**Hand-over after the visit to the university robotics team**

The team enters a yearly basketball contest for robots and needs a new basketball competition robot. It plays on its own, with no driver. One is built a year.

**What it must do**
- Take a size 7 ball (242 mm across, 0.6 kg) off a ring that stands loose on the floor, 145 mm across and 45 mm high, without touching the ring.
- Throw it into a hoop 3.05 m high from 5 m away, and make softer passes.
- Go from pick-up to throw in 10 s, and be charged or wound for the next throw in the same time.
- Drive in any direction without turning first, at 1.7 m/s or more straight ahead.
- Play for an hour on one battery, which is changed at the court side without taking the robot apart.

**What it must fit**
- Contest rules: chassis and wheels within 650 x 650 mm on the floor; 1,000 x 1,000 x 1,200 mm with everything extended; 50 kg.
- It carries the team's 14 inch laptop (350 x 230 mm), which does the thinking and must see ring, ball and hoop.
- Level, dry indoor floor, with knocks from other robots.

**Safety**
- A button on the robot and a signal from the court side must each stop every movement and the throw.
- Whatever energy is stored for a throw must be harmless within 5 s of a stop.

**Who makes it**
A university workshop with machining, sheet metal, welding, woodwork, casting and several kinds of printing, and local firms for moulding, forging, springs, grinding and coatings.

The designer's answer:

**What the throw and the rules demand**

1. **Ball speed.** The ball leaves about 0.56 m up, so it must gain 2.49 m over 5 m. At 62 degrees that takes 9.0 m/s, air drag left out. Drag, at a coefficient of 0.5, raises that to about 9.6 m/s; the coil as drawn gives 9.4 m/s.
2. **Pushing force.** I budget 28.7 kg with ball and ring. A start at 0.3 g then needs 28.7 x 2.94 = 84 N at the floor.

**Moving any way with a ball ring in front**

3. **Four omni wheels, axles 30 degrees off the cross axis.** With three wheels, only two push straight ahead: 84 / (2 x 0.866) x 0.0625 m = 3.0 N m each at every start, above the 2.5 N m that a 42 mm gearmotor gives steadily. Four need 1.5 N m. They also leave the front open for the pick-up. At 260 rpm a 125 mm wheel runs at 1.70 m/s, which gives 1.70 / 0.866 = 1.96 m/s ahead.
4. **Hexagonal plates.** The slanted sides take the wheels in notches. A 5 mm bottom plate and a 6 mm deck stand 114 mm apart on six posts, with a keel under the mast against the chains' pull.
5. **Bearings beside each wheel.** The wheel's outer roller row lies 54.5 mm beyond the inner bearing, and the two bearings are 19 mm apart. The outer one therefore takes 54.5 / 19 = 2.9 times the wheel's load. An Oldham coupling keeps that load out of the gearbox.

**Getting the ball from the floor to over the launcher**

6. **A chain lift, not an arm.** An arm from the mast's top to the same tine tips would be 729 mm long and swing 712 mm ahead of the robot's middle. With 392 mm of launcher behind, that is 1,104 mm: too long. An arm from the lower shaft tops out at 570 mm, too low to drop a ball over the launcher's edge. Two chains at 60 degrees carry a small fork 394 mm along their slope, and the same motion tips it backward over the upper sprockets.
7. **Two tines, 8 mm tempered steel.** They leave 186 mm between them for the 145 mm ring, and pass 29.5 mm above the floor. A ball between them would wedge only at a friction above 0.8, so they get a PTFE lacquer.
8. **Lift drive.** The ball at 178 mm from the shaft asks 0.6 x 9.81 x 0.178 = 1.0 N m, and the light fork less than that. The motor gives 6 N m, or 134 N on the 44.6 mm sprocket radius. Its brake holds the fork when power goes. An outboard bearing shares the short chain's pull with the gearbox.
9. **Steel fork stops** on the shaft supports take knocks on the tines and give the encoder its zero.

**Throwing hard, then leaving nothing loaded**

10. **A solenoid, not a spring.** Ram and ball weigh about 1.2 kg, so 9.4 m/s takes 54 J over 80 mm. A spring relaxing to zero in that stroke would start at 2 x 54 / 0.08 = 1,350 N, would need a winch and a latch, and would stay loaded after a stop. A capacitor bank can be dumped, and a shorter pulse makes a pass.
11. **Bank and coil.** Two 2,200 uF capacitors at 380 V hold 0.5 x 0.0044 x 380² = 318 J. The coil pushes with 680 N on average, 1,000 N at peak. Tube and end plates are mild steel for the magnetic path. Rod and dish are aluminium, to keep the ram near 0.6 kg.
12. **Buffers at both ends.** Polyurethane stops the ram ahead, and again when it falls back.
13. **The cage** is four 20 x 20 profiles. The front pair is short, because the ball comes in over it. The ram's axis crosses the trunnions, so recoil does not turn the cage.
14. **Elevation, 56 to 62 degrees.** A dowel in a notch of the drive trunnion's collar stops the cage at 55 and 63 degrees. If the launcher, about 5 kg, were centred as far as 200 mm up, with the ball at 324 mm, it would ask 6.7 N m at 55 degrees. The worm gearmotor gives 15 N m and locks itself.

**Power, eyes and stopping**

15. **Battery:** 25.9 V x 10 Ah = 259 Wh, against 220 W. It lies low between the plates and slides out forward between the tines.
16. **Stop circuit.** Button and radio receiver sit in series in the relay's coil circuit. Either one cuts the drivers, disarms the throw and dumps the bank.
17. **Cables.** Each motor has one hybrid cable to its own driver. The charged board has a nylon cover, and the coil's leads are clamped there and at the launcher. From the board two single leads run to a plug on the side panel; behind it one sheathed cable runs in clips, with a free bow for the tilt.
18. **Sight.** A depth camera under the deck's front edge sees ball and ring, and a rear camera sees the hoop.

**Making one robot a year**

No tooling pays at this number, so the shape follows the machines:
- Plates and sheet parts: laser-cut, nearly all in aluminium, bent where needed, most edges chamfered or tumbled.
- Wheel blocks, pillars and carriers: milled aluminium; the bearing seats are bored.
- Shafts, trunnions, ram and bobbin: turned.
- Posts and rails: sawn profile, tapped in the core.
- Covers, caps, skids and cable clamps: nylon powder printing, which allows hoods and shafts in one piece.
- Bought: wheels, gearmotors, chains, sprockets, bearings, buffers, drivers, cameras and battery.

**Putting it together**

1. Build the four wheel units and screw them to the bottom plate.
2. Add arches, skids, posts, drivers, fuses and the side wing.
3. On the deck, fit keel, cameras and side panel, then launcher, mast, lift motor and lower shaft.
4. Close the chains through the fork's carriers. Set each long chain to about 125 N with its jack screw.
5. Lower the deck onto the posts and screw it down.
6. Fit the electronics bay, boards and covers, then laptop and battery.
7. Test the stop circuit with the wheels off the floor before the bank is first charged.

For service, the battery needs two straps and one plug undone. The fuse cover comes off through the deck's window under the cage.

**Check against the brief**

| Target | Verdict |
|---|---|
| Ring untouched | To be tested with the steering: 20 mm free on each side when centred |
| Hoop from 5 m | Missed by the sum: 9.4 m/s from energy, against about 9.6 needed with drag. The coil or its pulse must give about 56 J, not 54; then to be tested |
| Softer passes | To be tested: pulse length sets them |
| Pick-up to throw in 10 s | About 5 s by the drive speeds; to be tested |
| Ready again in 10 s | To be tested: 318 J / 70 W = 4.5 s from empty at the charger's full power. The coil's heat at that pace, up to (318 - 54) / 10 = 26 W, is still to be worked out |
| Any direction, 1.7 m/s | Met: 1.96 m/s ahead |
| One hour; quick battery change | Hour to be tested: 259 / 220 = 1.2 h by estimate. Change met: it slides out forward |
| Chassis 650 x 650 | Met: about 610 x 508 |
| Extended height and width | Met: about 911 of 1,200 high, 765 of 1,000 wide |
| Extended length 1,000 | Met: the fork swings 545 ahead, or 557 once worn chains have used up the lower shaft's 12 mm of take-up, and a cage on its lower stop at 55 degrees reaches 430 behind, 987 in all |
| 50 kg | Met by estimate: 28.7 kg with ball and ring; to be weighed |
| Carries the laptop; sees ring, ball and hoop | Laptop met: 350 x 230 mm, on a lipped tray with two strips of hook-and-loop tape. Sight and driverless play to be tested once there is software |
| Two ways to stop | To be tested: either contact drops the relay, which cuts every drive, and disarms the throw |
| Harmless in 5 s | To be tested: the dump should reach 60 V in 3 s. That takes at most 370 ohm across the bank; the resistor isn't in the model yet |
| Knocks from other robots | Not shown: the team must name the hardest knock, and tines and wing be calculated for it; then to be tested |

**Trade-offs and open points**
- The cage's lower stop costs flatter passes. At 38 degrees the rails would reach 501 mm behind, 1,058 mm in all with worn chains. At 55 degrees they reach 85 + 437 x cos 55° + 115 x sin 55° = 430 mm behind, 987 mm in all.
- Fork, cage, laptop and cable loops overhang the chassis. A referee who measures the whole outline against 650 mm would reject it. This stays open: the team must ask the organisers which outline counts.
- The wheels stand only 226 mm apart fore and aft. Two should lift at about 0.5 g, so the drivers ramp at 0.3 g, and skids touch at 2.4 degrees of pitch. A stop bypasses that ramp: I must still work out the braking on the 1 ohm resistor, and raise its value if it nears 0.5 g.
- A throw without a ball ends hard: stopping 55 J in 17 mm peaks near 2 x 55 / 0.017 = 6.5 kN. That is 3.2 kN on each trunnion bearing, above a 6002's static rating of about 2.85 kN. So the controller fires only while the switch in the cage sees a ball; that it doesn't take the dish's rim for a ball is to be tested. One false reading would overload the bearings, so before release the stands need larger ones, such as 6202 with about 3.75 kN.

design.py (build123d, millimetres) builds the pieces and their assembly, and ends with product, the parts list, where each made piece names the folder of its shop programs. Its other words: bodies: what moves as one, the first standing still; joins: how the copies of a body hold; joints: a tree, each at 0 in the pose drawn; stops: copies that meet at the end of a range; couples: gears, screws, belts and cables; rolls: how it runs on the floor; cables: drawn only; order: each copy with the way it comes from, and how far; show: about six seconds of the product at work; along: threaded on before the wire is fixed; beside: lies by the product; yearly: how many are made in a year; spec: the ratings, loads, sizes and flows of such a product; drives: what moves each axis; tools: tool points with their payload. Part 1 of 4:

FILE: design.py
"""Basketball competition robot: an omni-wheel base, a chain lift with a wire fork, and a solenoid launcher."""

import math
from functools import cache

from build123d import *


# ---- Shop sizes
PLATE_T, DECK_T, SHEET_T, BAR_T = 5, 6, 2, 15
BEND_R = {2: 2, 3: 4}  # inside radius for each thickness
LEAD = 0.5  # lead-in chamfer
PLAY, TIGHT, BOND = 0.04, 0.01, 0.02  # off a shaft that slips in; onto one that a bearing is pressed on (k5); off one that is bonded
WASHER = {4: (4.3, 9, 0.8), 6: (6.4, 12, 1.6)}  # ISO 7089
PITCH = {3: 0.5, 4: 0.7, 5: 0.8, 6: 1.0, 8: 1.25}
CLEAR = {3: 3.4, 4: 4.5, 5: 5.5, 6: 6.6}
THREAD_DEPTH = {4: 13, 5: 12, 6: 14, 8: 16}
BEARING_608, BEARING_6001, BEARING_6002 = (8, 22, 7, 12.5), (12, 28, 8, 17.1), (15, 32, 9, 20.4)  # bore, outside, width, across the inner ring
SEAT_608, SEAT_6001, SEAT_6002 = BEARING_608[1] - 0.01, BEARING_6001[1] - 0.02, BEARING_6002[1] - 0.02  # M7 and N7: the outer rings are pressed in
CIRCLIP = {15: (14.3, 1.1, 1, 19), 20: (19, 1.3, 1.2, 24.5)}  # DIN 471: the groove's diameter and width, the ring's thickness and outside
PROFILE, PROFILE_R, PROFILE_CORE = 20, 1, 4.2  # 20 x 20 profile, slot 6
SLOT_HALF = [(3.1, 10), (3.1, 8.2), (5.5, 8.2), (5.5, 6.6), (2.8, 3.9)]
PROFILE_THREAD = 18
CENTRE_D = 4  # 60 degree centre holes in the shafts

# ---- Chassis: a regular hexagon
APOTHEM, CORNER_R = 250, 12
BOTTOM_Z, DECK_Z = 25, 144  # undersides
BOTTOM_TOP, DECK_TOP = BOTTOM_Z + PLATE_T, DECK_Z + DECK_T
DECK_FRONT, DECK_SIDE, MOUTH_W, MOUTH_Y = -232, 264, 238, -150  # the fork swings in the deck's mouth
FRONT_POST = (132, -214)
POSTS = [(side * x, y) for x, y in (FRONT_POST, (182, 22), (130, 230)) for side in (1, -1)]
GUSSET_W, GUSSET_H, GUSSET_T, GUSSET_FOOT_AT, GUSSET_POST_AT = 18, 36, 3, 11, 26
GUSSET_TAPS = [(side * (FRONT_POST[0] + PROFILE / 2 + GUSSET_FOOT_AT), FRONT_POST[1]) for side in (1, -1)]
SKIDS = [(side * x, y) for x, y in ((60, -185), (110, 185)) for side in (1, -1)]  # they touch at 2.4 degrees of pitch, the tines only at 4.3
SKID_D, SKID_GAP, SKID_FLOOR = 24, 3, 7
KEEL_Y, KEEL_SIZE, KEEL_PITCH, KEEL_HOLE_D, KEEL_HOLE_PITCH = 2, (10, 50), 34, 24, 28
BOTTOM_WINDOWS = [(0, -104, 40, 56), (-226, 0, 60, 64), (0, -38, 50, 22), (-96, -163, 26, 42)]  # x, y, width, length
DECK_WINDOWS = [(-160, 96, 64, 112), (-170, -45, 76, 84), (208, 64, 44, 44), (210, -44, 44, 64), (87, -78, 106, 56), (-74, -76, 68, 68)]

# ---- Wheel drives; z runs outward from the gearbox's face
WHEEL_ANGLES = (-30, 30, 150, 210)
WHEEL_D, WHEEL_W, WHEEL_AT = 125, 40, 78
ROLLERS, ROLLER_D, ROLLER_L = 8, 19, 28  # in each of two rows
MOTOR_FACE_R, AXLE_Z = 148, WHEEL_D / 2
MOTOR_D, MOTOR_PILOT, MOTOR_PCD, MOTOR_SHAFT, MOTOR_FLAT = 42, 25, 35, 8, 3  # 42 mm planetary gearbox face
WHEEL_MOTOR_L, WHEEL_MOTOR_SHAFT_L, FLAT_FROM = 110, 11, 3
COUPLING_D, COUPLING_L, COUPLING_HUB, COUPLING_SET = 20, 23, 8, (4, 6)  # Oldham: it passes torque and no side load; its set screws' size and length
COUPLING_SET_AT = (FLAT_FROM + COUPLING_HUB / 2, FLAT_FROM + COUPLING_L - COUPLING_HUB / 2)
BLOCK_D, BLOCK_FOOT, BLOCK_L, BLOCK_FOOT_AT, BLOCK_RELIEF, KEY_HOLE_D = 44, 28, 57, (12, 44), 5, 5
BLOCK_SEAT, BEARING_GAP = 30, 11  # the outer bearing takes 2.9 times the wheel's load: 1.2 kN in a throw, half its static rating
WHEEL_BEARINGS = (BLOCK_SEAT, BLOCK_SEAT + BEARING_6001[2] + BEARING_GAP)
HUB_END, HUB_WASHER_T, HUB_NOSE, AXLE_SHOULDER = 90, 3, 6, (17, 3)
STUB_START, STUB_END = FLAT_FROM + COUPLING_L - COUPLING_HUB, BLOCK_SEAT - AXLE_SHOULDER[1]
AXLE_STEPS = [(MOTOR_SHAFT - PLAY, STUB_START, STUB_END), (AXLE_SHOULDER[0], STUB_END, BLOCK_SEAT),
              (BEARING_6001[0] + TIGHT, BLOCK_SEAT, BLOCK_L - 1), (BEARING_6001[0] - PLAY, BLOCK_L - 1, HUB_END - 1)]
AXLE_KEY = (4, 16, 70)  # DIN 6885: width, length, middle
KEY_SUNK = {4: 2.5, 5: 3, 6: 3.5}
NOTCH_R, NOTCH_W = 202, 114
ARCH_R, ARCH_W, ARCH_T, ARCH_SPAN, ARCH_H, ARCH_FOOT, ARCH_SCREW_AT = 236, 24, 3, 132, 107, 27, 86
MOTOR_WINDOW = (96, 88, 44)  # radius, length, width

# ---- Chain lift: ISO 606 08B-1 on 22 teeth, driven by 06B-1 on 16 teeth
CHAIN_08B = dict(pitch=12.7, roller=8.51, inner=7.75, pin=4.45, plate_h=(11.8, 10.9), waisted=True, plate_t=1.5, tooth_w=7.2)
CHAIN_06B = dict(pitch=9.525, roller=6.35, inner=5.72, pin=3.28, plate_h=(8.2, 8.2), waisted=False, plate_t=1.1, tooth_w=5.3)
TEETH, LINKS, SMALL_TEETH, SHORT_LINKS = 22, 84, 16, 38
TAB_H, TAB_W, TAB_REACH, TAB_HOLE, TAB_HOLE_AT = 8.9, 10, 21, 4.3, 12.7  # ISO 606 A1 attachments
CHAIN_X, CHAIN_SLOPE = 97, 60
LIFT_RUN = (LINKS - TEETH) / 2 * CHAIN_08B["pitch"]
PITCH_R = CHAIN_08B["pitch"] / 2 / math.sin(math.pi / TEETH)
LOW_Y, SHAFT_Z = -180, 205
UP_Y, UP_Z = LOW_Y + LIFT_RUN * math.cos(math.radians(CHAIN_SLOPE)), SHAFT_Z + LIFT_RUN * math.sin(math.radians(CHAIN_SLOPE))
SPROCKET_L, SPROCKET_HUB, SMALL_L = 25, 40, 18
SPROCKET_FACE = CHAIN_X + CHAIN_08B["tooth_w"] / 2
HUB_X = SPROCKET_FACE - SPROCKET_L
PILLAR_W, FOOT_PITCH, SHOULDER_D = 44, 26, 26
TENSION = (-12, 1)  # travel in y of the lower shaft and its motor; each long chain is set to about 125 N, the short one runs slack
TENSION_L, TENSION_MID = TENSION[1] - TENSION[0], sum(TENSION) / 2
JACK_SIZE, JACK_PITCH, JACK_Y, JACK_Z, JACK_SCREW_L = (30, 10, 15), 20, -149, 8, 30
SUPPORT_X, MAST_X = 150, 37.5  # inner faces
SHAFT_D, JOURNAL_D = 20, BEARING_6002[0]
LOW_END = SUPPORT_X + BEARING_6002[2] + 2
SLEEVE_D, SLEEVE_L = 19, SUPPORT_X - SPROCKET_FACE
LOWER_STEPS = [(JOURNAL_D - BOND, -LOW_END, -HUB_X), (SHAFT_D - PLAY, -HUB_X, HUB_X), (JOURNAL_D - BOND, HUB_X, LOW_END)]
UP_SEAT, UP_END = MAST_X + BEARING_6002[2] + 1, SPROCKET_FACE + 4
UPPER_STEPS = [(JOURNAL_D - PLAY, -UP_END, -UP_SEAT), (JOURNAL_D + TIGHT, -UP_SEAT, -MAST_X), (SHAFT_D, -MAST_X, MAST_X),
               (JOURNAL_D + TIGHT, MAST_X, UP_SEAT), (JOURNAL_D - PLAY, UP_SEAT, UP_END)]
SHAFT_KEY = (5, 18, HUB_X + SPROCKET_L / 2 - 1)
DRIVE_X = -15  # plane of the short chain
SMALL_FACE = DRIVE_X - CHAIN_06B["tooth_w"] / 2
DRIVE_KEY = (6, 14, SMALL_FACE + SMALL_L / 2)
LOWER_CLIPS = [(SMALL_FACE, -1), (SMALL_FACE + SMALL_L, 1)]  # a sprocket's face, and the side on which its circlip lies
UPPER_CLIPS = [(side * x, side * way) for side in (1, -1) for x, way in ((HUB_X, -1), (SPROCKET_FACE, 1))]
LIFT_MOTOR_Y = LOW_Y + (SHORT_LINKS - SMALL_TEETH) / 2 * CHAIN_06B["pitch"]
BRACKET_X, BRACKET_W, BRACKET_T, LIFT_MOTOR_L, LIFT_MOTOR_SHAFT_L = 2, 48, 10, 130, 42
OUTBOARD_X, OUTBOARD_W, OUTBOARD_SHOULDER = -23, 38, 18  # inner face of the pillar that bears the motor shaft's end
SLIDE_X, SLIDE_L, SLIDE_SCREW_AT, GUIDE_W = (OUTBOARD_X - BRACKET_T / 2, BRACKET_X + BRACKET_T / 2), 102, 37, 9
TIE_D, TIE_Z = 16, 490
MAST_POCKET, MAST_POCKET_Z = (34, 130, 12), 413  # in each upright, behind the flag
WEB_T, WEB_H, WEB_Z, WEB_PITCH, WEB_SLOT = 8, 120, 285, 90, (40, 8, 30)  # slot: length, width, above the middle
FLAG_W, FLAG_H, FLAG_T, FLAG_Z = 105, 180, 0.5, 336

# ---- Fork; x runs out from the lower shaft's axis
ROD_D, SHANK_R, TINE_L, TINE_BEND_R, TINE_ROOT = 8, 198, 222, 16, 69
TINE_POINT = 2
CARRIER_SPAN, TOOTH_TURN = 3, 360 / TEETH  # pitches between a carrier's two pins
PIN_R, PIN_NEAR = (PITCH_R * f(math.radians(CARRIER_SPAN / 2 * TOOTH_TURN)) for f in (math.cos, math.sin))  # a pin's place on a sprocket
PIN_FAR = CARRIER_SPAN / 2 * CHAIN_08B["pitch"] + 0.15  # and on the straight run, with room for wear
CARRIER_R, CARRIER_W, EAR_R = (56, 91), 24, 5.5  # the block clears the chain and its tabs
CARRIER_IN, CARRIER_FLOOR, CARRIER_OUT, LONG_PIN = -8, 8.5, 18, 20  # outward from the chain's plane
CROSSBAR_R, CROSSBAR_W, CROSSBAR_T, CROSSBAR_AT = 80, 12, 6, (0, 12)  # its screws lie outward from the chain's plane
PIN_HOLE, SOCKET_D, SOCKET_DEPTH, CROSS_HOLE = 4.6, 8.1, 23, 4.1
SCOOP, TIP = 90, 128  # the fork's turn at the start of the straight run, and where the ball rolls off
STOP_PIN_BEHIND = 42.5  # pitches from the carrier back to the left chain's third long pin
FORK_STOP_T, FORK_STOP_H, FORK_STOP_EAR, FORK_STOP_SCREW_DROP, FORK_STOP_THREAD = 8, 20, 7, 27, 9.5  # the screws lie below the lower shaft's axis
FORK_STOP_L, FORK_STOP_FOOT_AT = SUPPORT_X - CHAIN_X - CARRIER_FLOOR - 2, 19  # inward from a support

# ---- Launcher; z runs up the cage from the trunnions, y toward the long rails
PIVOT_Y, ELEVATION, TILT, TILT_STOP = 85, 59, 3, 4  # the lower stop, at 55 degrees, keeps the robot within 1,000 mm
RAIL_X, RAIL_Y, SHORT_RAIL_L, LONG_RAIL_L = 84, 111, 285, 430  # takes balls to 248 across
CAGE_Y = -6  # the cage's middle: a ball that lies on the long rails is on the ram's axis
RAIL_BRACKET, RAIL_BRACKET_AT, CAGE_TIE_AT, CAGE_TIE_W = 38, 26, 235, 25
BULK_TOP, BULK_X, BULK_Y, BULK_WAIST, BULK_R = BAR_T / 2, RAIL_X + PROFILE / 2, RAIL_Y + PROFILE / 2, 22, 8
STAND_X, STAND_W = 100, 54
GEARBOX, GEARBOX_T, GEARBOX_PITCH, GEARBOX_SUNK, TILT_CAN = (82, 58), 34, 40, 6, (42, 85, 8)  # can: diameter, length, above the output
SPIGOT_D, SPIGOT_L, COLLAR_D, COLLAR_T, COLLAR_PITCH, COUNTERSINK, DRIVE_END_D = 10, 10, 52, 5, 34, 11.2, 14
TILT_PIN_D, TILT_PIN_L, TILT_PIN_R, NOTCH_FLOOR = 6, 16, 22, 17.5  # a dowel in the stand meets the flanks of a notch in the collar
TRUNNION_STEPS = [(SPIGOT_D - PLAY, BULK_X - SPIGOT_L, BULK_X), (COLLAR_D, BULK_X, BULK_X + COLLAR_T), (SHAFT_D, BULK_X + COLLAR_T, STAND_X),
                  (JOURNAL_D + TIGHT, STAND_X, STAND_X + BEARING_6002[2] + 1)]
DRIVE_TRUNNION_STEPS = [*TRUNNION_STEPS, (DRIVE_END_D - PLAY, TRUNNION_STEPS[-1][2], STAND_X + BAR_T + 29)]
TILT_KEY = (5, 22, STAND_X + BAR_T + 15)
STRAP_AT, STRAP_W, STRAP_X, STRAP_FLAT, STRAP_KNEE, STRAP_SLOT = 190, 60, 127, 48, 96, (40, 14, 56)  # slots: length, width, pitch
CAP_W, CAP_D, CAP_H, CAP_SKIRT, CAP_BACK, CAP_LIP = 30, 34, 24, 6, 6.5, (2.5, 10, 10)
PAD_W, PAD_L, PAD_T, PAD_BACK, PAD_X = 14, 50, 3, 12, 86  # a landing ball squashes onto the pads; a leaving one clears them
CAGE_WINDOW, TAIL_WINDOW = (0, 160, 196, 112), (0, 59, 44, 56)  # in the deck: x, y, width, length
BALL_SENSOR_X, SENSOR_D, SENSOR_L, SENSOR_NUT_T = -55, 18, 45, 4  # M18 x 1

# ---- Solenoid
YOKE, YOKE_T, TIE_PITCH, TUBE_D, TUBE_WALL, TUBE_L, VENT_D, VENT_PITCH = 70, 6, 55, 64, 3, 146, 5.5, 28
TIE_ROD_L, TIE_ROD_OUT = 180, 8
TUBE_Z = BULK_TOP + YOKE_T
MUZZLE_Z = TUBE_Z + TUBE_L + YOKE_T
BOBBIN_BORE, BOBBIN_D, FLANGE_D, FLANGE_T, COIL_D, COIL_L = 30, 34, 57.8, 4, 56, 80
COIL_START, START_NOTCH, FLANGE_FLOOR = 6, 8, 2.5  # the rear flange stays closed: a notch on the winding's side takes the sleeved start and finish
COIL_END = COIL_START + COIL_L
WRAP_T, WRAP_START, WRAP_END = 0.5, COIL_START - 3, COIL_END + 6  # insulating tape over the winding, lapping onto both flanges
CHAMBER_D, CHAMBER_L = 48, TUBE_L - COIL_END - FLANGE_T  # the end buffer bulges to 42 in it
LEAD_D, LOOM_D, CORE_D, SQUEEZE = 4, 8, 3, 0.9  # the coil's single leads; its sheathed cable and that one's two cores; what a clamp leaves of a cable's diameter
CORE_PITCH, LEAD_AT, LEAD_SLOT = 3.4, (FLANGE_FLOOR + COIL_START) / 2, 20
CLAMP_X, CLAMP_SIZE, CLAMP_PITCH = 49, (14, 32, 8), 22
BOBBIN_STEPS = [(BOBBIN_D, -YOKE_T - 6, 0), (FLANGE_D, 0, WRAP_START), (COIL_D, WRAP_START, COIL_START), (BOBBIN_D, COIL_START, COIL_END),
                (COIL_D, COIL_END, WRAP_END), (FLANGE_D, WRAP_END, TUBE_L)]
BUSH_D, BUSH_FLANGE, PUSH_D = 16, 4, 12
BUFFER = (13.5, 32, 25)  # the dish falls back on it: the 3.8 J of a rebound in 3.3 mm at 2.3 kN, and the 10 J after a shot without a ball in 5.3 mm at 3.7 kN
END_BUFFER = (13.5, 32, 50)  # ISO 10069: takes the ram's 26 J in 12 mm at 4.3 kN, and the 55 J of a shot without a ball in 17 mm
BUSH_STEPS = [(END_BUFFER[1], -BUSH_FLANGE, 0), (BUSH_D + 0.04, 0, YOKE_T)]
YOKE_SPIGOT = (END_BUFFER[1] + 0.5, CHAMBER_D - 0.1)  # inside and outside of the ring that centres the bush on the bobbin within 0.05; the ram allows 0.14
STROKE, PLUNGER_D, PLUNGER_L, PLUNGER_LEAD = 80, BOBBIN_BORE - 0.2, 90, 0.8
PLUNGER_Z = TUBE_Z + TUBE_L - BUSH_FLANGE - END_BUFFER[2] - STROKE  # its front face, at rest
DISH_Z, DISH_D, DISH_HUB, DISH_H, DISH_RIM, DISH_NECK = MUZZLE_Z + BUFFER[2], 80, 34, 13, 2.5, 11
DISH_SOCKET, DISH_WEB, DISH_WELL = 3, 4, 13  # the screw clamps the web to the rod's end
PUSH_L, PUSH_LEAD, STUD_L, RELIEF = DISH_Z + DISH_SOCKET - PLUNGER_Z, 0.7, 13, (6.2, 3)
PUSH_STEPS = [(8, -STUD_L, -RELIEF[1]), (RELIEF[0], -RELIEF[1], 0), (PUSH_D - 0.08, 0, PUSH_L)]

# ---- Electronics bay and panels
BAY_X, BAY_Y, BAY_FRONT_H, BAY_REAR_H, BAY_WING_X = (160, 280), (-115, 120), 89, 97, 110
BAY_WINDOW = (220, 54, 104, 70)  # in the rear wall: x, z, width, height
BAY_SCREWS = [(176, -72), (176, 95), (255, -18)]
BAY_SLOT, BAY_FLOOR_WINDOW = (226, 19, 56, 24), (224, 72, 76, 52)  # x, y, width, length; the window lies under the control board
CONTROL_SIZE, KICKER_SIZE, BOARD_T, BOARD_RIM, STANDOFF_L, STANDOFF_D = (106, 74), (106, 110), 1.6, 5, 12, 4.2
KICKER_AT, CONTROL_AT = (222, -52), (222, 72)
BOARD_Z = DECK_TOP + STANDOFF_L
BOARD_POSTS = [(x + i * (length / 2 - BOARD_RIM), y + j * (width / 2 - BOARD_RIM))
               for (x, y), (length, width) in ((KICKER_AT, KICKER_SIZE), (CONTROL_AT, CONTROL_SIZE)) for i in (1, -1) for j in (1, -1)]
CAN_D, CAN_H, CAN_PIN, CAN_PITCH, CAN_AT = 40, 100, 2, 10, ((-17, -6), (25, -6))  # snap-in capacitors, on the kicker board
KICKER_PLUGS, COIL_PITCH, COIL_HOLE, LAMP_AT, LAMP_D = dict(charge=(46, 19), coil=(37, -35), kick=(-47, -16), bank=(-47, 5)), 12, 3.6, (-18, 24), 5
COVER_T, COVER_GAP, COVER_H, COVER_SKIRT, COVER_WELL, COVER_FOOT = 1.6, 0.5, 28, 9, 7, 2
COVER_WAYS, WAY_WALL = dict(charge=(9, 14), kick=(9, 11), bank=(9, 16)), 1.2  # each plug stands in a shaft that reaches down to the board
COVER_VENTS, COVER_VENT_Z, HOOD_GAP, HOOD_Z = (3, 12, 7, 9), 19, 1.6, 3  # width, length, pitch, count; a hood hangs over them down to this height
LEDGE_SIZE, LEDGE_PITCH, LEDGE_Z, CLAMP_T = (12, 36, 9), 27, 18, 5  # the coil's leads are clamped on a ledge of the cover
CRADLE_WALL, CRADLE_Z, CRADLE_H, CRADLE_SLIT, CRADLE_PITCH, LUG_W = 3, 44, 14, 1, 94, 8  # the cans are clamped at half their height
INSERT_D, INSERT_L = 4, 6  # heat-set, M3
PANEL_X, PANEL_T, PANEL_Y, PANEL_H, PANEL_FOOT, PANEL_FOOT_Y, PANEL_RETURN, PANEL_RETURN_Z = 155, 3, (-91, 152), 188, 26, (-45, 40), 47, 84
PANEL_SCREWS = [(141, -30), (141, 25)]
PANEL_WINDOW = (90, 41, 100, 42)  # y, z, length, height, behind the bay
PLUG_AT, PLUG_SIZE, PLUG_LUGS, PLUG_LUG = (122, 276), (24, 16, 52), ((18, -14), (18, 22)), (10, 3)  # x, z; the lugs from there, and their width and thickness
GLAND_AT, GLAND_D, GLAND_L = 16, 13, 14  # the plug's gland passes the panel
CLIP_W, CLIP_WALL, CLIP_HOLE_AT = 10, 1, 10
BAY_CLIP_AT, BAY_CLIP_TURN, PANEL_CLIPS_Y = (245, 183), 141, (0, 60)  # x, z on the bay's front wall

# ---- Stop button, radio stop and aiming camera
STOP_POST, STOP_POST_L, DECK_EAR = (-185, 244), 250, (-162, 213, 74, 90)
STOP_AT, STOP_HOLE, SHELF_SIZE = (-218, 256), 22.3, (65, 44)  # IEC 60947 22 mm hole
STOP_GUSSET_TAP = (STOP_POST[0], STOP_POST[1] - PROFILE / 2 - GUSSET_FOOT_AT)
RADIO_AT, SMALL_UNIT_PITCH = (175, 147), 40
MOUNT_Y, MOUNT_W, MOUNT_FOOT, MOUNT_LEG, MOUNT_TILT = 226, 72, 22, 48, 30
MOUNT_SCREWS = [(side * 28, 238) for side in (1, -1)]
AIM_CAMERA_SIZE, AIM_CAMERA_PITCH, AIM_CAMERA_AT = (38, 22, 38), 24, 28

# ---- Wing with the charger and the range sensor
WING_Z, WING_T, SPACER_D = 45, 6, 14
WING_OUTLINE = [(206, -150), (274, -150), (324, -44), (320, 46), (286, 78), (200, 6), (226, -38), (258, -60)]
WING_SPACERS = [(228, -22), (268, -12), (230, 16)]
GUARD_AT, GUARD_SIZE, GUARD_PITCH = (248, -138), (44, 22, 37), 26
GUARD_GROOVE, GUARD_HOLE_D, GUARD_HOLE_DEPTH, GUARD_HOLE_DROP = (2, 1), 3, 4, 28
DOME_AT, DOME_SIZE, DOME_WALL, DOME_FOOT = (249, -130), (54, 40, 20), 2, 4
SCANNER_AT, SCANNER_D, SCANNER_H, SCANNER_PITCH = (281, -92), 44, 34, 26
CHARGER_AT, CHARGER_TURN, CHARGER_SIZE, CHARGER_PITCH = (262, 24), 40, (96, 40, 56), 56
CHARGER_CAP, CHARGER_LID, SEAM = 12, 4, 0.8

# ---- Under the deck
BATTERY_Y, BATTERY_SIZE = -107, (132, 76, 62)  # slides out forward, under the camera; its 21700 cells lie fore and aft in three layers
BAND_W, BAND_PITCH, BAND_SLOT = 20, 80, (26, 5)
BATTERY_PLUG_AT, BATTERY_PLUG_SIZE, BATTERY_PLUG_HOLES = (-96, -150), (35, 80, 16), (20, 19)  # holes: behind the middle, pitch
DRIVERS = [(98, 136), *[(x, 210) for x in (81, 27, -27, -81)], (-98, 136)]  # round the fuse block
DRIVER_SIZE, DRIVER_PITCH, DRIVER_WINDOW, FLANGE_H = (50, 70, 22), 62, (40, 48), 3
FUSE_AT, RELAY_AT, CONTROL_FUSE_AT, BUS_AT, UNIT_PITCH, BUS_PITCH = (-125, 0), (125, 0), (156, 0), (0, 124), 52, 92
BUS_SIZE, BUS_COVER_H, BUS_WALL, BUS_WINDOW = (136, 84, 20), 36, 2, (118, 70)  # the fuse block's cover comes off through the cage's window
BUS_STUD_X, BUS_RING, BUS_STUD_H = 58, (12, 6), 12  # an M6 stud at each end; ring and nut, across and high
BRANCHES, BRANCH_Y, BRANCH_HEAD = {"+": (45, 33, 21, 9), "-": (-8, -18, -28, -38, -48)}, 33, (7, 4)  # screw terminals along both sides
RESISTOR_AT, SWITCH_AT, SWITCH_HOLE = (92, 0), (-235, -20), 12.2
CAMERA_SIZE, CAMERA_BACK, CAMERA_Z, CAMERA_PITCH, LENSES = (180, 38, 34), -157, 112, 100, ((-45, 10), (0, 12), (34, 14))
HOME_AT = (-104, 125)  # x, z: it looks at the middle of the crossbar's face
HANGER_X, HANGER_DROP, HANGER_TOP = (-122, 70), 44, 32
HANGER_SCREWS = [(x, -138) for x in (-80, 50)]
DECK_WAYS, DECK_WAY_D, GROMMET_WALL = [(-135, -120), (110, -22), (132, 183), (-58, 76), (-155, 205)], 24, 1.5  # cable ways
CAMERA_WAY, CAMERA_WAY_W = (-25, CAMERA_Z + 4), 20  # x, z; a slot that is open below, and passes a USB plug

# ---- Laptop
LAPTOP_AT, LAPTOP_TILT, LAPTOP_W, LAPTOP_D, LAPTOP_T, LID_T, LID_H, LID_X = (-176, 55, 229), 32, 350, 215, 22, 8, 224, -160
LID_Z, KNUCKLE_AT, KNUCKLE_R, LID_RANGE = LAPTOP_AT[2] - 3, 11, 5.8, (-9, 58.7)  # from the cage's strap to shut
KEY_PITCH, KEY_ROWS, KEY_COLUMNS, USB_Z, LAPTOP_SEAM = 19, 6, 15, -10, 5
USB_AT = ((184, 1), (162, 1), (110, -1))  # from the hinge, and the side
TRAY_T, TRAY_W, TRAY_L, TRAY_LIP, TRAY_LEG_W, TRAY_LEG_X, TRAY_FOOT, GRIP_T = 3, 230, 160, 18, 100, -250, 30, 2
TRAY_WINDOW = (0, 48, 56, 52)  # in the leg: y, z, length, height
TRAY_SCREWS = [(-230, LAPTOP_AT[1] + j * 30) for j in (1, -1)]

# ---- Props
BALL_D, BALL_AT, RING_D, RING_H, RING_WALL = 242, (-23, -674), 145, 45, 3
BALL_SEAM, BALL_TURN, BALL_BEND = 2.2, (18, 0, 52), 28  # degrees from a pole at which the curved seams turn back
BALL_Z = RING_H + math.sqrt((BALL_D / 2) ** 2 - (RING_D / 2 - RING_WALL) ** 2)

ON = (Align.CENTER, Align.CENTER, Align.MIN)
UNDER = (Align.CENTER, Align.CENTER, Align.MAX)
FLIP = Rot(180, 0, 0)


# ======== Features that many pieces share
def facing(origin, z, x=None):
    """A place whose z axis points along z."""
    return Plane(origin, x_dir=x, z_dir=z).location


def polar(angle, r, across=0.0):
    c, s = math.cos(math.radians(angle)), math.sin(math.radians(angle))
    return r * c - across * s, r * s + across * c


def pair(at, pitch, angle=0):
    dx, dy = polar(angle, pitch / 2)
    return [(at[0] + dx, at[1] + dy), (at[0] - dx, at[1] - dy)]


def down(points, z):
    return [Pos(x, y, z) for x, y in points]


def up(points, z):
    return [Pos(x, y, z) * FLIP for x, y in points]


def square(pitch):
    return [(i * pitch / 2, j * pitch / 2) for i in (1, -1) for j in (1, -1)]


MOTOR_HOLES = [polar(45 + 90 * k, MOTOR_PCD / 2) for k in range(4)]
BLOCK_SCREWS = [polar(a, MOTOR_FACE_R + z) for a in WHEEL_ANGLES for z in BLOCK_FOOT_AT]
ARCH_SCREWS = [polar(a, ARCH_R, side * ARCH_SCREW_AT) for a in WHEEL_ANGLES for side in (1, -1)]
BATTERY_PLUG_SCREWS = pair((BATTERY_PLUG_AT[0], BATTERY_PLUG_AT[1] + BATTERY_PLUG_HOLES[0]), BATTERY_PLUG_HOLES[1])
UNIT_SCREWS = ([p for at in DRIVERS for p in pair(at, DRIVER_PITCH, 90)] + [p for at in (FUSE_AT, RELAY_AT, CONTROL_FUSE_AT) for p in pair(at, UNIT_PITCH, 90)]
               + pair(BUS_AT, BUS_PITCH, 90) + pair(RESISTOR_AT, SMALL_UNIT_PITCH, 90))
RADIO_SCREWS, KEEL_SCREWS = pair(RADIO_AT, SMALL_UNIT_PITCH, 90), pair((0, KEEL_Y), KEEL_PITCH, 90)
FORK_STOP_FRONT = polar(180 + CHAIN_SLOPE, PIN_R, PIN_FAR)[0] + EAR_R + PLAY  # behind the shaft's axis: the faces that a carrier and the stop pin meet
FORK_STOP_BACK = polar(180 + CHAIN_SLOPE + (STOP_PIN_BEHIND - (LINKS - TEETH) / 2) * TOOTH_TURN - TIP, PITCH_R)[0] - CHAIN_08B["pin"] / 2
FORK_STOP_MID = (FORK_STOP_FRONT + FORK_STOP_BACK) / 2
SUPPORT_SCREWS = [p for side in (1, -1) for p in pair((side * (SUPPORT_X + BAR_T / 2), LOW_Y), FOOT_PITCH, 90)]
SUPPORT_SCREWS += [(side * (SUPPORT_X - FORK_STOP_FOOT_AT), LOW_Y + FORK_STOP_MID) for side in (1, -1)]  # into the fork stops
JACKS = [(side * (SUPPORT_X + BAR_T / 2), JACK_Y) for side in (1, -1)]
JACK_SCREWS = [p for at in JACKS for p in pair(at, JACK_PITCH)]
BRACKET_SCREWS = [p for x in SLIDE_X for p in pair((x, LIFT_MOTOR_Y), FOOT_PITCH, 90)]
SLIDE_SCREWS = [p for x in SLIDE_X for p in pair((x, LIFT_MOTOR_Y + TENSION_MID), 2 * SLIDE_SCREW_AT, 90)]
MAST_SCREWS = [p for side in (1, -1) for p in pair((side * (MAST_X + BAR_T / 2), UP_Y), FOOT_PITCH, 90)]
STAND_SCREWS = [p for side in (1, -1) for p in pair((side * (STAND_X + BAR_T / 2), PIVOT_Y), FOOT_PITCH, 90)]
GUARD_SCREWS, SCANNER_SCREWS, CHARGER_SCREWS = pair(GUARD_AT, GUARD_PITCH), pair(SCANNER_AT, SCANNER_PITCH, 90), pair(CHARGER_AT, CHARGER_PITCH, CHARGER_TURN)
BOTTOM_TAPS = {3: UNIT_SCREWS + BATTERY_PLUG_SCREWS, 4: ARCH_SCREWS + GUSSET_TAPS + SKIDS}
DECK_TAPS = {3: RADIO_SCREWS, 4: BAY_SCREWS + PANEL_SCREWS + HANGER_SCREWS + TRAY_SCREWS + JACK_SCREWS + SLIDE_SCREWS + MOUNT_SCREWS + [STOP_GUSSET_TAP]}
RAILS = [(i * RAIL_X, CAGE_Y + j * RAIL_Y) for j in (-1, 1) for i in (1, -1)]


def bore(d, depth, *places, lead=0.0):
    """A flat-bottomed hole down from each place."""
    with Locations(*places):
        Cylinder(d / 2, depth, align=UNDER, mode=Mode.SUBTRACT)
        if lead:
            Cone(d / 2, d / 2 + lead, lead, align=UNDER, mode=Mode.SUBTRACT)


def pilot_depth(size, depth):
    return depth + 3 * PITCH[size]


def tapped(size, *places, depth=None):
    """A blind tapped hole with its deeper tap drill."""
    depth = depth or THREAD_DEPTH[size]
    bore(size, depth, *places)
    bore(size - PITCH[size], pilot_depth(size, depth), *places)


def centre_holes(end):
    with Locations(Pos(0, 0, end), Pos(0, 0, -end) * FLIP):
        Cone(0, CENTRE_D / 2, CENTRE_D / 2 / math.tan(math.radians(30)), align=UNDER, mode=Mode.SUBTRACT)


def circles(d, points):
    with Locations(*points):
        Circle(d / 2, mode=Mode.SUBTRACT)


def window(x, y, w, h, r=8):
    with Locations((x, y)):
        RectangleRounded(w, h, r, mode=Mode.SUBTRACT)


def stepped(steps, lead=LEAD):
    """Radius and height along a stepped shaft (diameter, from, to), with a lead-in at both ends."""
    points = [(d / 2, z) for d, z0, z1 in steps for z in (z0, z1)]
    (r0, z0), (r1, z1) = points[0], points[-1]
    return [(r0 - lead, z0), (r0, z0 + lead), *points[1:-1], (r1, z1 - lead), (r1 - lead, z1)] if lead else points


def half_section(steps, inside=0.0, lead=LEAD):
    points = stepped(steps, lead)
    with BuildSketch(Plane.XZ) as section:
        with BuildLine():
            Polyline((inside / 2, points[0][1]), *points, (inside / 2, points[-1][1]), close=True)
        make_face()
    return section.sketch


def keyseat(key, shaft_d, side=1):
    """The outline of a keyseat, on its floor; the key stands toward +y."""
    width, length, middle = key
    with BuildSketch(Plane((0, shaft_d / 2 - KEY_SUNK[width], side * middle), x_dir=(0, 0, 1), z_dir=(0, 1, 0))) as seat:
        SlotOverall(length, width)
    return seat.sketch


def clip_grooves(shaft_d, clips):
    groove_d, width = CIRCLIP[shaft_d][:2]
    for face, side in clips:
        revolve(half_section([(shaft_d + 1, *sorted((face, face + side * width)))], groove_d, lead=0), mode=Mode.SUBTRACT)


def folded(plane, points, t):
    """The section of a bent sheet, from the corners of its middle line."""
    with BuildSketch(plane) as section:
        with BuildLine():
            FilletPolyline(*points, radius=BEND_R[t] + t / 2)
        trace(line_width=t)
    return section.sketch


def hat(span, height, foot, t):
    """The middle line of a hat section: span inside, height over all."""
    half = [(span / 2 + t / 2, height - t / 2), (span / 2 + t / 2, t / 2), (span / 2 + t + foot, t / 2)]
    return [(-x, z) for x, z in reversed(half)] + half


def round_top(width, drop):
    """A pillar's outline: a half circle about the origin on a foot that lies drop lower."""
    with BuildSketch() as outline:
        Circle(width / 2)
        Rectangle(width, drop, align=(Align.CENTER, Align.MAX))
    return outline.sketch


def feet(drop, t):
    return [facing((side * FOOT_PITCH / 2, -drop, t / 2), (0, -1, 0)) for side in (1, -1)]


def bearing_seat(seat=SEAT_6002, depth=BEARING_6002[2], shoulder=SHOULDER_D):
    """A seat in the face z = 0 of a pillar, with a shoulder for the outer ring."""
    bore(seat, depth, FLIP, lead=LEAD)
    bore(shoulder, BAR_T, FLIP)


@cache
def profile_section():
    with BuildSketch() as section:
        RectangleRounded(PROFILE, PROFILE, PROFILE_R)
        with PolarLocations(0, 4):
            Polygon(*reversed(SLOT_HALF), *[(-x, y) for x, y in SLOT_HALF], align=None, mode=Mode.SUBTRACT)
        Circle(PROFILE_CORE / 2, mode=Mode.SUBTRACT)
    return section.sketch


def slotted_bar(length, both_ends=True):
    with BuildPart() as bar:
        extrude(profile_section(), length)
        bore(5, PROFILE_THREAD, FLIP, *[Pos(0, 0, length)] * both_ends)
    return bar.part


# ======== Chassis
def make_bottom_plate():
    with BuildPart() as plate:
        with BuildSketch() as outline:
            RegularPolygon(APOTHEM, 6, major_radius=False)
            fillet(outline.vertices(), CORNER_R)
            with Locations(*[Rot(0, 0, a) for a in WHEEL_ANGLES]):
                window(APOTHEM, 0, 2 * (APOTHEM - NOTCH_R), NOTCH_W, 5)
                window(MOTOR_WINDOW[0], 0, *MOTOR_WINDOW[1:])
            with Locations((0, BATTERY_Y)), GridLocations(BAND_PITCH, BATTERY_SIZE[1] + BAND_SLOT[1], 2, 2):
                SlotOverall(*BAND_SLOT, mode=Mode.SUBTRACT)
            for opening in [*BOTTOM_WINDOWS, (*BUS_AT, *BUS_WINDOW), *[(*at, *DRIVER_WINDOW) for at in DRIVERS]]:
                window(*opening)
            circles(CLEAR[5], POSTS + BLOCK_SCREWS + WING_SPACERS + KEEL_SCREWS)
            for size, points in BOTTOM_TAPS.items():
                circles(size, points)
        extrude(amount=PLATE_T)
    return plate.part


def make_deck():
    with BuildPart() as deck:
        with BuildSketch() as outline:
            RegularPolygon(APOTHEM, 6, major_radius=False)
            with Locations((0, DECK_FRONT)):
                Rectangle(2 * APOTHEM, APOTHEM, align=(Align.CENTER, Align.MAX), mode=Mode.SUBTRACT)
            Rectangle(2 * DECK_SIDE, 3 * APOTHEM, mode=Mode.INTERSECT)
            with Locations((0, MOUTH_Y)):
                Rectangle(MOUTH_W, APOTHEM, align=(Align.CENTER, Align.MAX), mode=Mode.SUBTRACT)
            fillet(outline.vertices(), CORNER_R)
            with Locations(DECK_EAR[:2]):
                RectangleRounded(*DECK_EAR[2:], CORNER_R)
            for opening in (CAGE_WINDOW, TAIL_WINDOW, BAY_SLOT, *DECK_WINDOWS):
                window(*opening)
            circles(CLEAR[5], [*POSTS, *KEEL_SCREWS, STOP_POST])
            circles(CLEAR[6], MAST_SCREWS + STAND_SCREWS)
            with Locations(*[(x, y + TENSION_MID) for x, y in SUPPORT_SCREWS]):  # slots to tension the chains
                SlotCenterToCenter(TENSION_L, CLEAR[6], rotation=90, mode=Mode.SUBTRACT)
            with Locations(*[(x, LIFT_MOTOR_Y + TENSION_MID) for x in SLIDE_X]):  # the screw heads under the motor's slide run in these, and keep it square
                SlotCenterToCenter(FOOT_PITCH + TENSION_L, GUIDE_W, rotation=90, mode=Mode.SUBTRACT)
            for size, points in DECK_TAPS.items():
                circles(size, points)
            circles(SWITCH_HOLE, [SWITCH_AT])
            circles(DECK_WAY_D, DECK_WAYS)
        extrude(amount=DECK_T)
    return deck.part


def make_post():
    return slotted_bar(DECK_Z - BOTTOM_TOP)


KEEL_H = DECK_Z - BOTTOM_TOP
KEEL_TAPS = [end * Pos(x, y) for end in (FLIP, Pos(0, 0, KEEL_H)) for x, y in pair((0, 0), KEEL_PITCH, 90)]
KEEL_HOLES = [facing((KEEL_SIZE[0] / 2, 0, KEEL_H / 2 + k * KEEL_HOLE_PITCH), (1, 0, 0)) for k in (-1, 0, 1)]


def make_keel():
    """Joins deck and bottom plate under the mast, so that the chains' pull doesn't lean it."""
    with BuildPart() as keel:
        Box(*KEEL_SIZE, KEEL_H, align=ON)
        tapped(5, *KEEL_TAPS)
        bore(KEEL_HOLE_D, KEEL_SIZE[0], *KEEL_HOLES)
    return keel.part


def make_skid():
    high = BOTTOM_Z - SKID_GAP
    with BuildPart() as skid:
        Cylinder(SKID_D / 2, high, align=ON)
        fillet(skid.edges().sort_by(Axis.Z)[-1], 5)
        with Locations((0, 0, high)):
            CounterBoreHole(CLEAR[4] / 2, 4.5, high - SKID_FLOOR)
    return skid.part


def make_wheel_arch():
    with BuildPart() as arch:
        extrude(folded(Plane.YZ, hat(ARCH_SPAN, ARCH_H, ARCH_FOOT, ARCH_T), ARCH_T), ARCH_W / 2, both=True)
        bore(CLEAR[4], ARCH_T, *[(0, side * ARCH_SCREW_AT, ARCH_T) for side in (1, -1)])
    return arch.part


def make_wing():
    with BuildPart() as wing:
        with BuildSketch() as outline:
            Polygon(*WING_OUTLINE, align=None)
            fillet(outline.vertices(), 4)
            circles(5, WING_SPACERS)
            circles(CLEAR[4], GUARD_SCREWS + SCANNER_SCREWS + CHARGER_SCREWS)
        extrude(amount=WING_T)
    return wing.part


SPACER_STEPS = [(SPACER_D, 0, WING_Z - BOTTOM_TOP)]


def make_wing_spacer():
    with BuildPart() as spacer:
        revolve(half_section(SPACER_STEPS, CLEAR[5]))
    return spacer.part


GUARD_HOLES = [facing((x, -GUARD_SIZE[1] / 2, -GUARD_HOLE_DROP), (0, -1, 0)) for x, _ in pair((0, 0), GUARD_PITCH)]


def make_guard_block():
    """Shields the range sensor, and is a skid if the robot leans."""
    with BuildPart() as block:
        Box(*GUARD_SIZE, align=UNDER)
        fillet(block.edges().filter_by(Axis.Z), 2)
        with Locations((0, -GUARD_SIZE[1] / 2, 0)):
            Box(*GUARD_GROOVE, GUARD_SIZE[2], align=(Align.CENTER, Align.MIN, Align.MAX), mode=Mode.SUBTRACT)
        bore(GUARD_HOLE_D, GUARD_HOLE_DEPTH, *GUARD_HOLES)
        tapped(4, *pair((0, 0), GUARD_PITCH))
    return block.part


def dome(length, width, high):
    with BuildPart() as solid:
        with BuildSketch():
            SlotOverall(length, width)
        extrude(amount=high)
        fillet(solid.edges().group_by(Axis.Z)[-1], high - 4)
    return solid.part


def make_wing_cover():
    """A hollow dome, held by the guard block's screws."""
    length, width, high = DOME_SIZE
    screws = [(x - DOME_AT[0], y - DOME_AT[1], high) for x, y in GUARD_SCREWS]
    with BuildPart() as hollow:
        add(dome(length - 2 * DOME_WALL, width - 2 * DOME_WALL, high - DOME_WALL))
        bore(18, high, *screws)
    with BuildPart() as cover:
        add(dome(*DOME_SIZE))
        add(hollow.part, mode=Mode.SUBTRACT)
        with Locations(*screws):
            CounterBoreHole(CLEAR[4] / 2, 4, high - DOME_FOOT)
    return cover.part


# ======== Wheel drives
BLOCK_DROP = AXLE_Z - BOTTOM_TOP
KEY_HOLES = [facing((0, BLOCK_D / 2, z), (0, 1, 0)) for z in COUPLING_SET_AT]
BLOCK_TAPS = [facing((0, -BLOCK_DROP, z), (0, -1, 0)) for z in BLOCK_FOOT_AT]


def make_wheel_block():
    r, toe = BLOCK_D / 2, BLOCK_FOOT / 2
    x, y = polar(math.degrees(math.acos(r / math.hypot(toe, BLOCK_DROP)) - math.atan2(BLOCK_DROP, toe)), r)  # where a flank leaves the round top
    with BuildPart() as block:
        with BuildSketch():
            with BuildLine():
                Polyline((-x, y), (-toe, -BLOCK_DROP), (toe, -BLOCK_DROP), (x, y))
                ThreePointArc((x, y), (0, r), (-x, y))
            make_face()
        extrude(amount=BLOCK_L)
        bore(MOTOR_PILOT, BLOCK_L, FLIP, lead=LEAD)  # takes the gearbox's 25 mm pilot, and the coupling
        bore(SEAT_6001, BLOCK_L - BLOCK_SEAT, (0, 0, BLOCK_L), lead=LEAD)  # a 6001 bearing at each end
        bore(CLEAR[4], BLOCK_L, *down(MOTOR_HOLES, BLOCK_L))
        bore(BLOCK_RELIEF, BLOCK_SEAT, *up(MOTOR_HOLES, 0))  # the long holes are drilled from both ends
        bore(KEY_HOLE_D, r, *KEY_HOLES)  # ways for the coupling's set screws
        tapped(5, *BLOCK_TAPS)
    return block.part


def make_wheel_axle():
    with BuildPart() as axle:
        revolve(half_section(AXLE_STEPS))
        with Locations((0, MOTOR_FLAT, STUB_START)):
            Box(MOTOR_SHAFT, MOTOR_SHAFT, COUPLING_HUB, align=(Align.CENTER, Align.MIN, Align.MIN), mode=Mode.SUBTRACT)
        extrude(keyseat(AXLE_KEY, BEARING_6001[0]), AXLE_KEY[0], mode=Mode.SUBTRACT)
        tapped(5, (0, 0, AXLE_STEPS[-1][2]))
    return axle.part


GAP_STEPS, GAP_BORE, GAP_LEAD = [(AXLE_SHOULDER[0], 0, BEARING_GAP)], BEARING_6001[0] + 0.2, 0.3


def make_bearing_spacer():
    """The hub's screw clamps it between the inner rings."""
    with BuildPart() as spacer:
        revolve(half_section(GAP_STEPS, GAP_BORE, GAP_LEAD))
    return spacer.part


# ======== Chain lift
PILLAR_DROP = SHAFT_Z - DECK_TOP
BRACKET_DROP = PILLAR_DROP - PLATE_T
FORK_STOP_SCREWS = pair((0, -FORK_STOP_SCREW_DROP), FOOT_PITCH)
FORK_STOP_TAPS = up(FORK_STOP_SCREWS, 0)


def make_shaft_support():
    with BuildPart() as support:
        extrude(round_top(PILLAR_W, PILLAR_DROP), BAR_T)
        bearing_seat()
        tapped(6, *feet(PILLAR_DROP, BAR_T))
        tapped(6, *FORK_STOP_TAPS, depth=FORK_STOP_THREAD)
    return support.part


JACK_TAP = facing((0, JACK_SIZE[1] / 2, JACK_Z), (0, 1, 0))
JACK_HOLES = [(x, y, JACK_SIZE[2]) for x, y in pair((0, 0), JACK_PITCH)]


def make_jack_block():
    """Its screw pushes a shaft support forward, and so tensions that side's chain."""
    with BuildPart() as block:
        Box(*JACK_SIZE, align=ON)
        bore(6, JACK_SIZE[1], JACK_TAP)
        bore(CLEAR[4], JACK_SIZE[2], *JACK_HOLES)
    return block.part


UPRIGHT_DROP = UP_Z - DECK_TOP
UPRIGHT_TIE, UPRIGHT_WEB = (0, TIE_Z - UP_Z), pair((0, WEB_Z - UP_Z), WEB_PITCH, 90)


def mast_pocket():
    with BuildSketch() as pocket:
        with Locations((0, MAST_POCKET_Z - UP_Z)):
            RectangleRounded(*MAST_POCKET[:2], 8)
    return pocket.sketch

def make_upright():
    with BuildPart() as upright:
        extrude(round_top(PILLAR_W, UPRIGHT_DROP), BAR_T)
        bearing_seat()
        extrude(mast_pocket(), MAST_POCKET[2], mode=Mode.SUBTRACT)
        bore(CLEAR[6], BAR_T, (*UPRIGHT_TIE, BAR_T))
        bore(CLEAR[4], BAR_T, *[(x, y, BAR_T) for x, y in UPRIGHT_WEB])
        tapped(6, *feet(UPRIGHT_DROP, BAR_T))
    return upright.part


def make_motor_bracket():
    with BuildPart() as bracket:
        extrude(round_top(BRACKET_W, BRACKET_DROP), BRACKET_T)
        bore(MOTOR_PILOT, BRACKET_T, (0, 0, BRACKET_T), lead=LEAD)
        bore(CLEAR[4], BRACKET_T, *[(x, y, BRACKET_T) for x, y in MOTOR_HOLES])
        tapped(5, *feet(BRACKET_DROP, BRACKET_T))
    return bracket.part


def make_outboard_pillar():
    """Bears the end of the lift motor's shaft, and takes two thirds of the short chain's pull off the gearbox."""
    with BuildPart() as pillar:
        extrude(round_top(OUTBOARD_W, BRACKET_DROP), BRACKET_T)
        bearing_seat(SEAT_608, BEARING_608[2], OUTBOARD_SHOULDER)
        tapped(5, *feet(BRACKET_DROP, BRACKET_T))
    return pillar.part


def make_motor_slide():
    """Carries the lift motor and its outboard bearing, and is clamped to the deck from above."""
    with BuildPart() as slide:
        with BuildSketch():
            with Locations((sum(SLIDE_X) / 2, LIFT_MOTOR_Y)):
                RectangleRounded(SLIDE_X[1] - SLIDE_X[0] + 3 * PLATE_T, SLIDE_L, 4)
            with Locations(*[(x, y - TENSION_MID) for x, y in SLIDE_SCREWS]):
                SlotCenterToCenter(TENSION_L, CLEAR[4], rotation=90, mode=Mode.SUBTRACT)
            circles(CLEAR[5], BRACKET_SCREWS)
        extrude(amount=PLATE_T)
    return slide.part


def make_lower_shaft():
    with BuildPart() as shaft:
        revolve(half_section(LOWER_STEPS))
        centre_holes(LOW_END)
        clip_grooves(SHAFT_D, LOWER_CLIPS)
        for side in (1, -1):
            extrude(keyseat(SHAFT_KEY, JOURNAL_D, side), SHAFT_KEY[0], mode=Mode.SUBTRACT)
        extrude(keyseat(DRIVE_KEY, SHAFT_D), DRIVE_KEY[0], mode=Mode.SUBTRACT)
    return shaft.part


def make_upper_shaft():
    with BuildPart() as shaft:
        revolve(half_section(UPPER_STEPS))
        centre_holes(UP_END)
        clip_grooves(JOURNAL_D, UPPER_CLIPS)
        for side in (1, -1):
            extrude(keyseat(SHAFT_KEY, JOURNAL_D, side), SHAFT_KEY[0], mode=Mode.SUBTRACT)
    return shaft.part


SLEEVE_STEPS, SLEEVE_BORE, SLEEVE_LEAD = [(SLEEVE_D, 0, SLEEVE_L)], JOURNAL_D + 0.5, 0.3


def make_shaft_sleeve():
    with BuildPart() as sleeve:
        revolve(half_section(SLEEVE_STEPS, SLEEVE_BORE, SLEEVE_LEAD))
    return sleeve.part


TIE_STEPS = [(TIE_D, -MAST_X, MAST_X)]


def make_mast_tie():
    with BuildPart() as tie:
        revolve(half_section(TIE_STEPS))
        tapped(6, Pos(0, 0, MAST_X), Pos(0, 0, -MAST_X) * FLIP)
    return tie.part


WEB_TAPS = [facing((side * MAST_X, y, 0), (side, 0, 0)) for side in (1, -1) for _, y in pair((0, 0), WEB_PITCH, 90)]


def make_mast_web():
    with BuildPart() as web:
        with BuildSketch():
            RectangleRounded(2 * MAST_X, WEB_H, 2)
            with Locations((0, WEB_SLOT[2])):
                SlotOverall(*WEB_SLOT[:2], mode=Mode.SUBTRACT)
        extrude(amount=WEB_T / 2, both=True)
        tapped(4, *WEB_TAPS)
    return web.part


def make_flag():
    with BuildPart() as flag:
        Box(FLAG_W, FLAG_H, FLAG_T, align=(Align.CENTER, Align.MIN, Align.MIN))
    return flag.part


# ======== Fork
def pin_slots():
    """The two pins stand a little closer on a sprocket than on the straight run."""
    with BuildSketch(Plane.XY.offset(CARRIER_OUT)) as slots:
        with Locations(*pair((PIN_R, 0), PIN_NEAR + PIN_FAR, 90)):
            SlotCenterToCenter(PIN_FAR - PIN_NEAR, PIN_HOLE, rotation=90)
    return slots.sketch


def make_carrier():
    """A cheek beside the chain sits on two long pins, far enough apart to hold the loaded fork up. z points away from the robot's middle."""
    side = CARRIER_W / 2
    half = [(CARRIER_R[1], side), (CARRIER_R[0] + side / 2, side), (PIN_R + EAR_R, PIN_FAR + EAR_R), (PIN_R - EAR_R, PIN_FAR + EAR_R)]
    with BuildPart() as carrier:
        with BuildSketch(Plane.XY.offset(CARRIER_IN)) as outline:
            Polygon(*half, *[(x, -y) for x, y in reversed(half)], align=None)
            fillet(outline.vertices().sort_by(Axis.X)[:4], EAR_R)
            fillet(outline.vertices().group_by(Axis.X)[-2], side)
            fillet(outline.vertices().group_by(Axis.X)[-1], 2)
        extrude(amount=CARRIER_OUT - CARRIER_IN)
        with Locations((0, 0, CARRIER_FLOOR)):
            Box(2 * CARRIER_R[0], 4 * PIN_FAR, CARRIER_FLOOR - CARRIER_IN, align=UNDER, mode=Mode.SUBTRACT)
        extrude(pin_slots(), -CARRIER_OUT, mode=Mode.SUBTRACT)
        bore(CLEAR[4], CARRIER_W, *[facing((CROSSBAR_R, side, z), (0, 1, 0)) for z in CROSSBAR_AT])
        bore(SOCKET_D, SOCKET_DEPTH, facing((CARRIER_R[1], 0, 0), (1, 0, 0)), lead=LEAD)
    return carrier.part


def fork_stop_stem(hand):
    with BuildSketch(Plane.XY.offset(FORK_STOP_L)) as stem:
        with Locations((hand * FORK_STOP_MID, FORK_STOP_H / 2 - PILLAR_DROP)):
            Rectangle(FORK_STOP_BACK - FORK_STOP_FRONT, FORK_STOP_H)
    return stem.sketch


def fork_stop_foot(hand):
    return facing((hand * FORK_STOP_MID, -PILLAR_DROP, FORK_STOP_FOOT_AT), (0, -1, 0))


def fork_stop(hand):
    """A solid stem stands on the deck, and its flange is screwed to a shaft support. A blow of 630 N on a tine's tip is 2.4 kN on it: 70 MPa.
    The origin is on the lower shaft's axis, in the support's inner face; hand is 1 on the left."""
    top, nose = FORK_STOP_EAR - FORK_STOP_SCREW_DROP, -FOOT_PITCH / 2 - FORK_STOP_EAR
    corners = [(FORK_STOP_FRONT, -PILLAR_DROP), (FORK_STOP_BACK, -PILLAR_DROP), (FORK_STOP_BACK, top), (nose, top), (nose, top - 1.5 * FORK_STOP_EAR)]
    with BuildPart() as stop:
        with BuildSketch() as flange:
            Polygon(*[(hand * x, y) for x, y in corners[::hand]], align=None)
            fillet(flange.vertices().sort_by(Axis.Y)[2:], 5)
            circles(CLEAR[6], FORK_STOP_SCREWS)
        extrude(amount=FORK_STOP_T)
        extrude(fork_stop_stem(hand), FORK_STOP_T - FORK_STOP_L)
        tapped(6, fork_stop_foot(hand))
    return stop.part


def make_fork_stop():
    """Stops the left carrier at the bottom, and with its back the chain's stop pin when the fork has tipped at the top."""
    return fork_stop(1)


def make_right_fork_stop():
    return fork_stop(-1)


def make_tine():
    """Lacquered with PTFE: the pair would wedge a ball only at a friction over 0.8."""
    tip = polar(-CHAIN_SLOPE, TINE_L)
    with BuildPart() as tine:
        with BuildLine() as path:
            FilletPolyline((TINE_ROOT, 0), (SHANK_R, 0), (SHANK_R + tip[0], tip[1]), radius=TINE_BEND_R)
        with BuildSketch(Plane.YZ.offset(TINE_ROOT)):
            Circle(ROD_D / 2)
        sweep(path=path.line)
        chamfer([e for f in tine.faces().filter_by(GeomType.PLANE) for e in f.edges()], TINE_POINT)
        bore(CROSS_HOLE, 2 * ROD_D, facing((CROSSBAR_R, ROD_D, 0), (0, 1, 0)))
    return tine.part


CROSSBAR_TAPS = [(side * (CHAIN_X + z), 0) for side in (1, -1) for z in CROSSBAR_AT]


def make_crossbar():
    """Keeps the carriers square to each other; the inner screw at each end also crosses a tine."""
    with BuildPart() as bar:
        with BuildSketch():
            RectangleRounded(2 * (CHAIN_X + CARRIER_OUT), CROSSBAR_W, 2)
            circles(4, CROSSBAR_TAPS)
        extrude(amount=CROSSBAR_T)
    return bar.part


# ======== Launcher
TILT_PIN, TILT_PIN_SUNK = Pos(0, -TILT_PIN_R) * FLIP, TILT_PIN_L - COLLAR_T


def make_launcher_stand():
    with BuildPart() as stand:
        with BuildSketch() as outline:
            with Locations((0, STAND_W / 2)):
                Rectangle(STAND_W, PILLAR_DROP + STAND_W / 2, align=(Align.CENTER, Align.MAX))
            fillet(outline.vertices().group_by(Axis.Y)[-1], 6)
            circles(5, square(GEARBOX_PITCH))
        extrude(amount=BAR_T)
        bearing_seat()
        bore(TILT_PIN_D, TILT_PIN_SUNK, TILT_PIN, lead=LEAD)
        tapped(6, *feet(PILLAR_DROP, BAR_T))
    return stand.part


SPIGOT_DEPTH = SPIGOT_L + 2
COLLAR_SCREWS = pair((0, 0), COLLAR_PITCH)
COLLAR_TAPS = [facing((side * BULK_X, y, 0), (side, 0, 0)) for side in (1, -1) for y, _ in COLLAR_SCREWS]
CLAMP_SCREWS = pair((CLAMP_X, 0), CLAMP_PITCH, 90)
RAIL_BRACKET_SCREWS = [(x, y - math.copysign(PROFILE / 2 + RAIL_BRACKET_AT, y)) for x, y in RAILS]


def make_bulkhead():
    rear, front = ([(YOKE / 2 + 2, side * YOKE / 2), (BULK_X - PROFILE, side * BULK_WAIST), (BULK_X - PROFILE, CAGE_Y + side * BULK_Y), (BULK_X, CAGE_Y + side * BULK_Y)] for side in (1, -1))
    half = rear + front[::-1]
    with BuildPart() as bulkhead:
        with BuildSketch() as outline:
            Polygon(*reversed(half), *[(-x, y) for x, y in half], align=None)
            fillet([v for v in outline.vertices() if abs(v.Y) < YOKE], BULK_R)
            fillet([v for v in outline.vertices() if abs(v.Y) > YOKE], 2)
            circles(BOBBIN_D + 0.4, [(0, 0)])
            circles(CLEAR[5], RAILS)
            circles(5, square(TIE_PITCH))
            circles(4, CLAMP_SCREWS + RAIL_BRACKET_SCREWS)
            circles(SENSOR_D + 0.5, [(BALL_SENSOR_X, 0)])
        extrude(amount=BULK_TOP, both=True)
        bore(SPIGOT_D, SPIGOT_DEPTH, *[facing((side * BULK_X, 0, 0), (side, 0, 0)) for side in (1, -1)], lead=LEAD)
        tapped(5, *COLLAR_TAPS)
    return bulkhead.part


def trunnion(steps):
    with BuildPart() as pin:
        revolve(half_section(steps))
        with Locations(*[(x, y, BULK_X + COLLAR_T) for x, y in COLLAR_SCREWS]):
            CounterSinkHole(CLEAR[5] / 2, COUNTERSINK / 2, COLLAR_T, 90)
    return pin.part


def make_trunnion():
    return trunnion(TRUNNION_STEPS)


def tilt_notch():
    """Faces the deck when the launcher stands in the middle of its range."""
    with BuildSketch(Plane.XY.offset(BULK_X)) as notch:
        with Locations(polar(-ELEVATION, NOTCH_FLOOR + COLLAR_D / 6)):
            RectangleRounded(COLLAR_D / 3, 2 * polar(TILT_STOP, TILT_PIN_R)[1] + TILT_PIN_D, TILT_PIN_D / 2, rotation=-ELEVATION)
    return notch.sketch


def make_drive_trunnion():
    with BuildPart() as pin:
        add(trunnion(DRIVE_TRUNNION_STEPS))
        extrude(keyseat(TILT_KEY, DRIVE_END_D), TILT_KEY[0], mode=Mode.SUBTRACT)
        extrude(tilt_notch(), COLLAR_T, mode=Mode.SUBTRACT)
    return pin.part


def make_short_rail():
    return slotted_bar(SHORT_RAIL_L)


def make_long_rail():
    return slotted_bar(LONG_RAIL_L, both_ends=False)
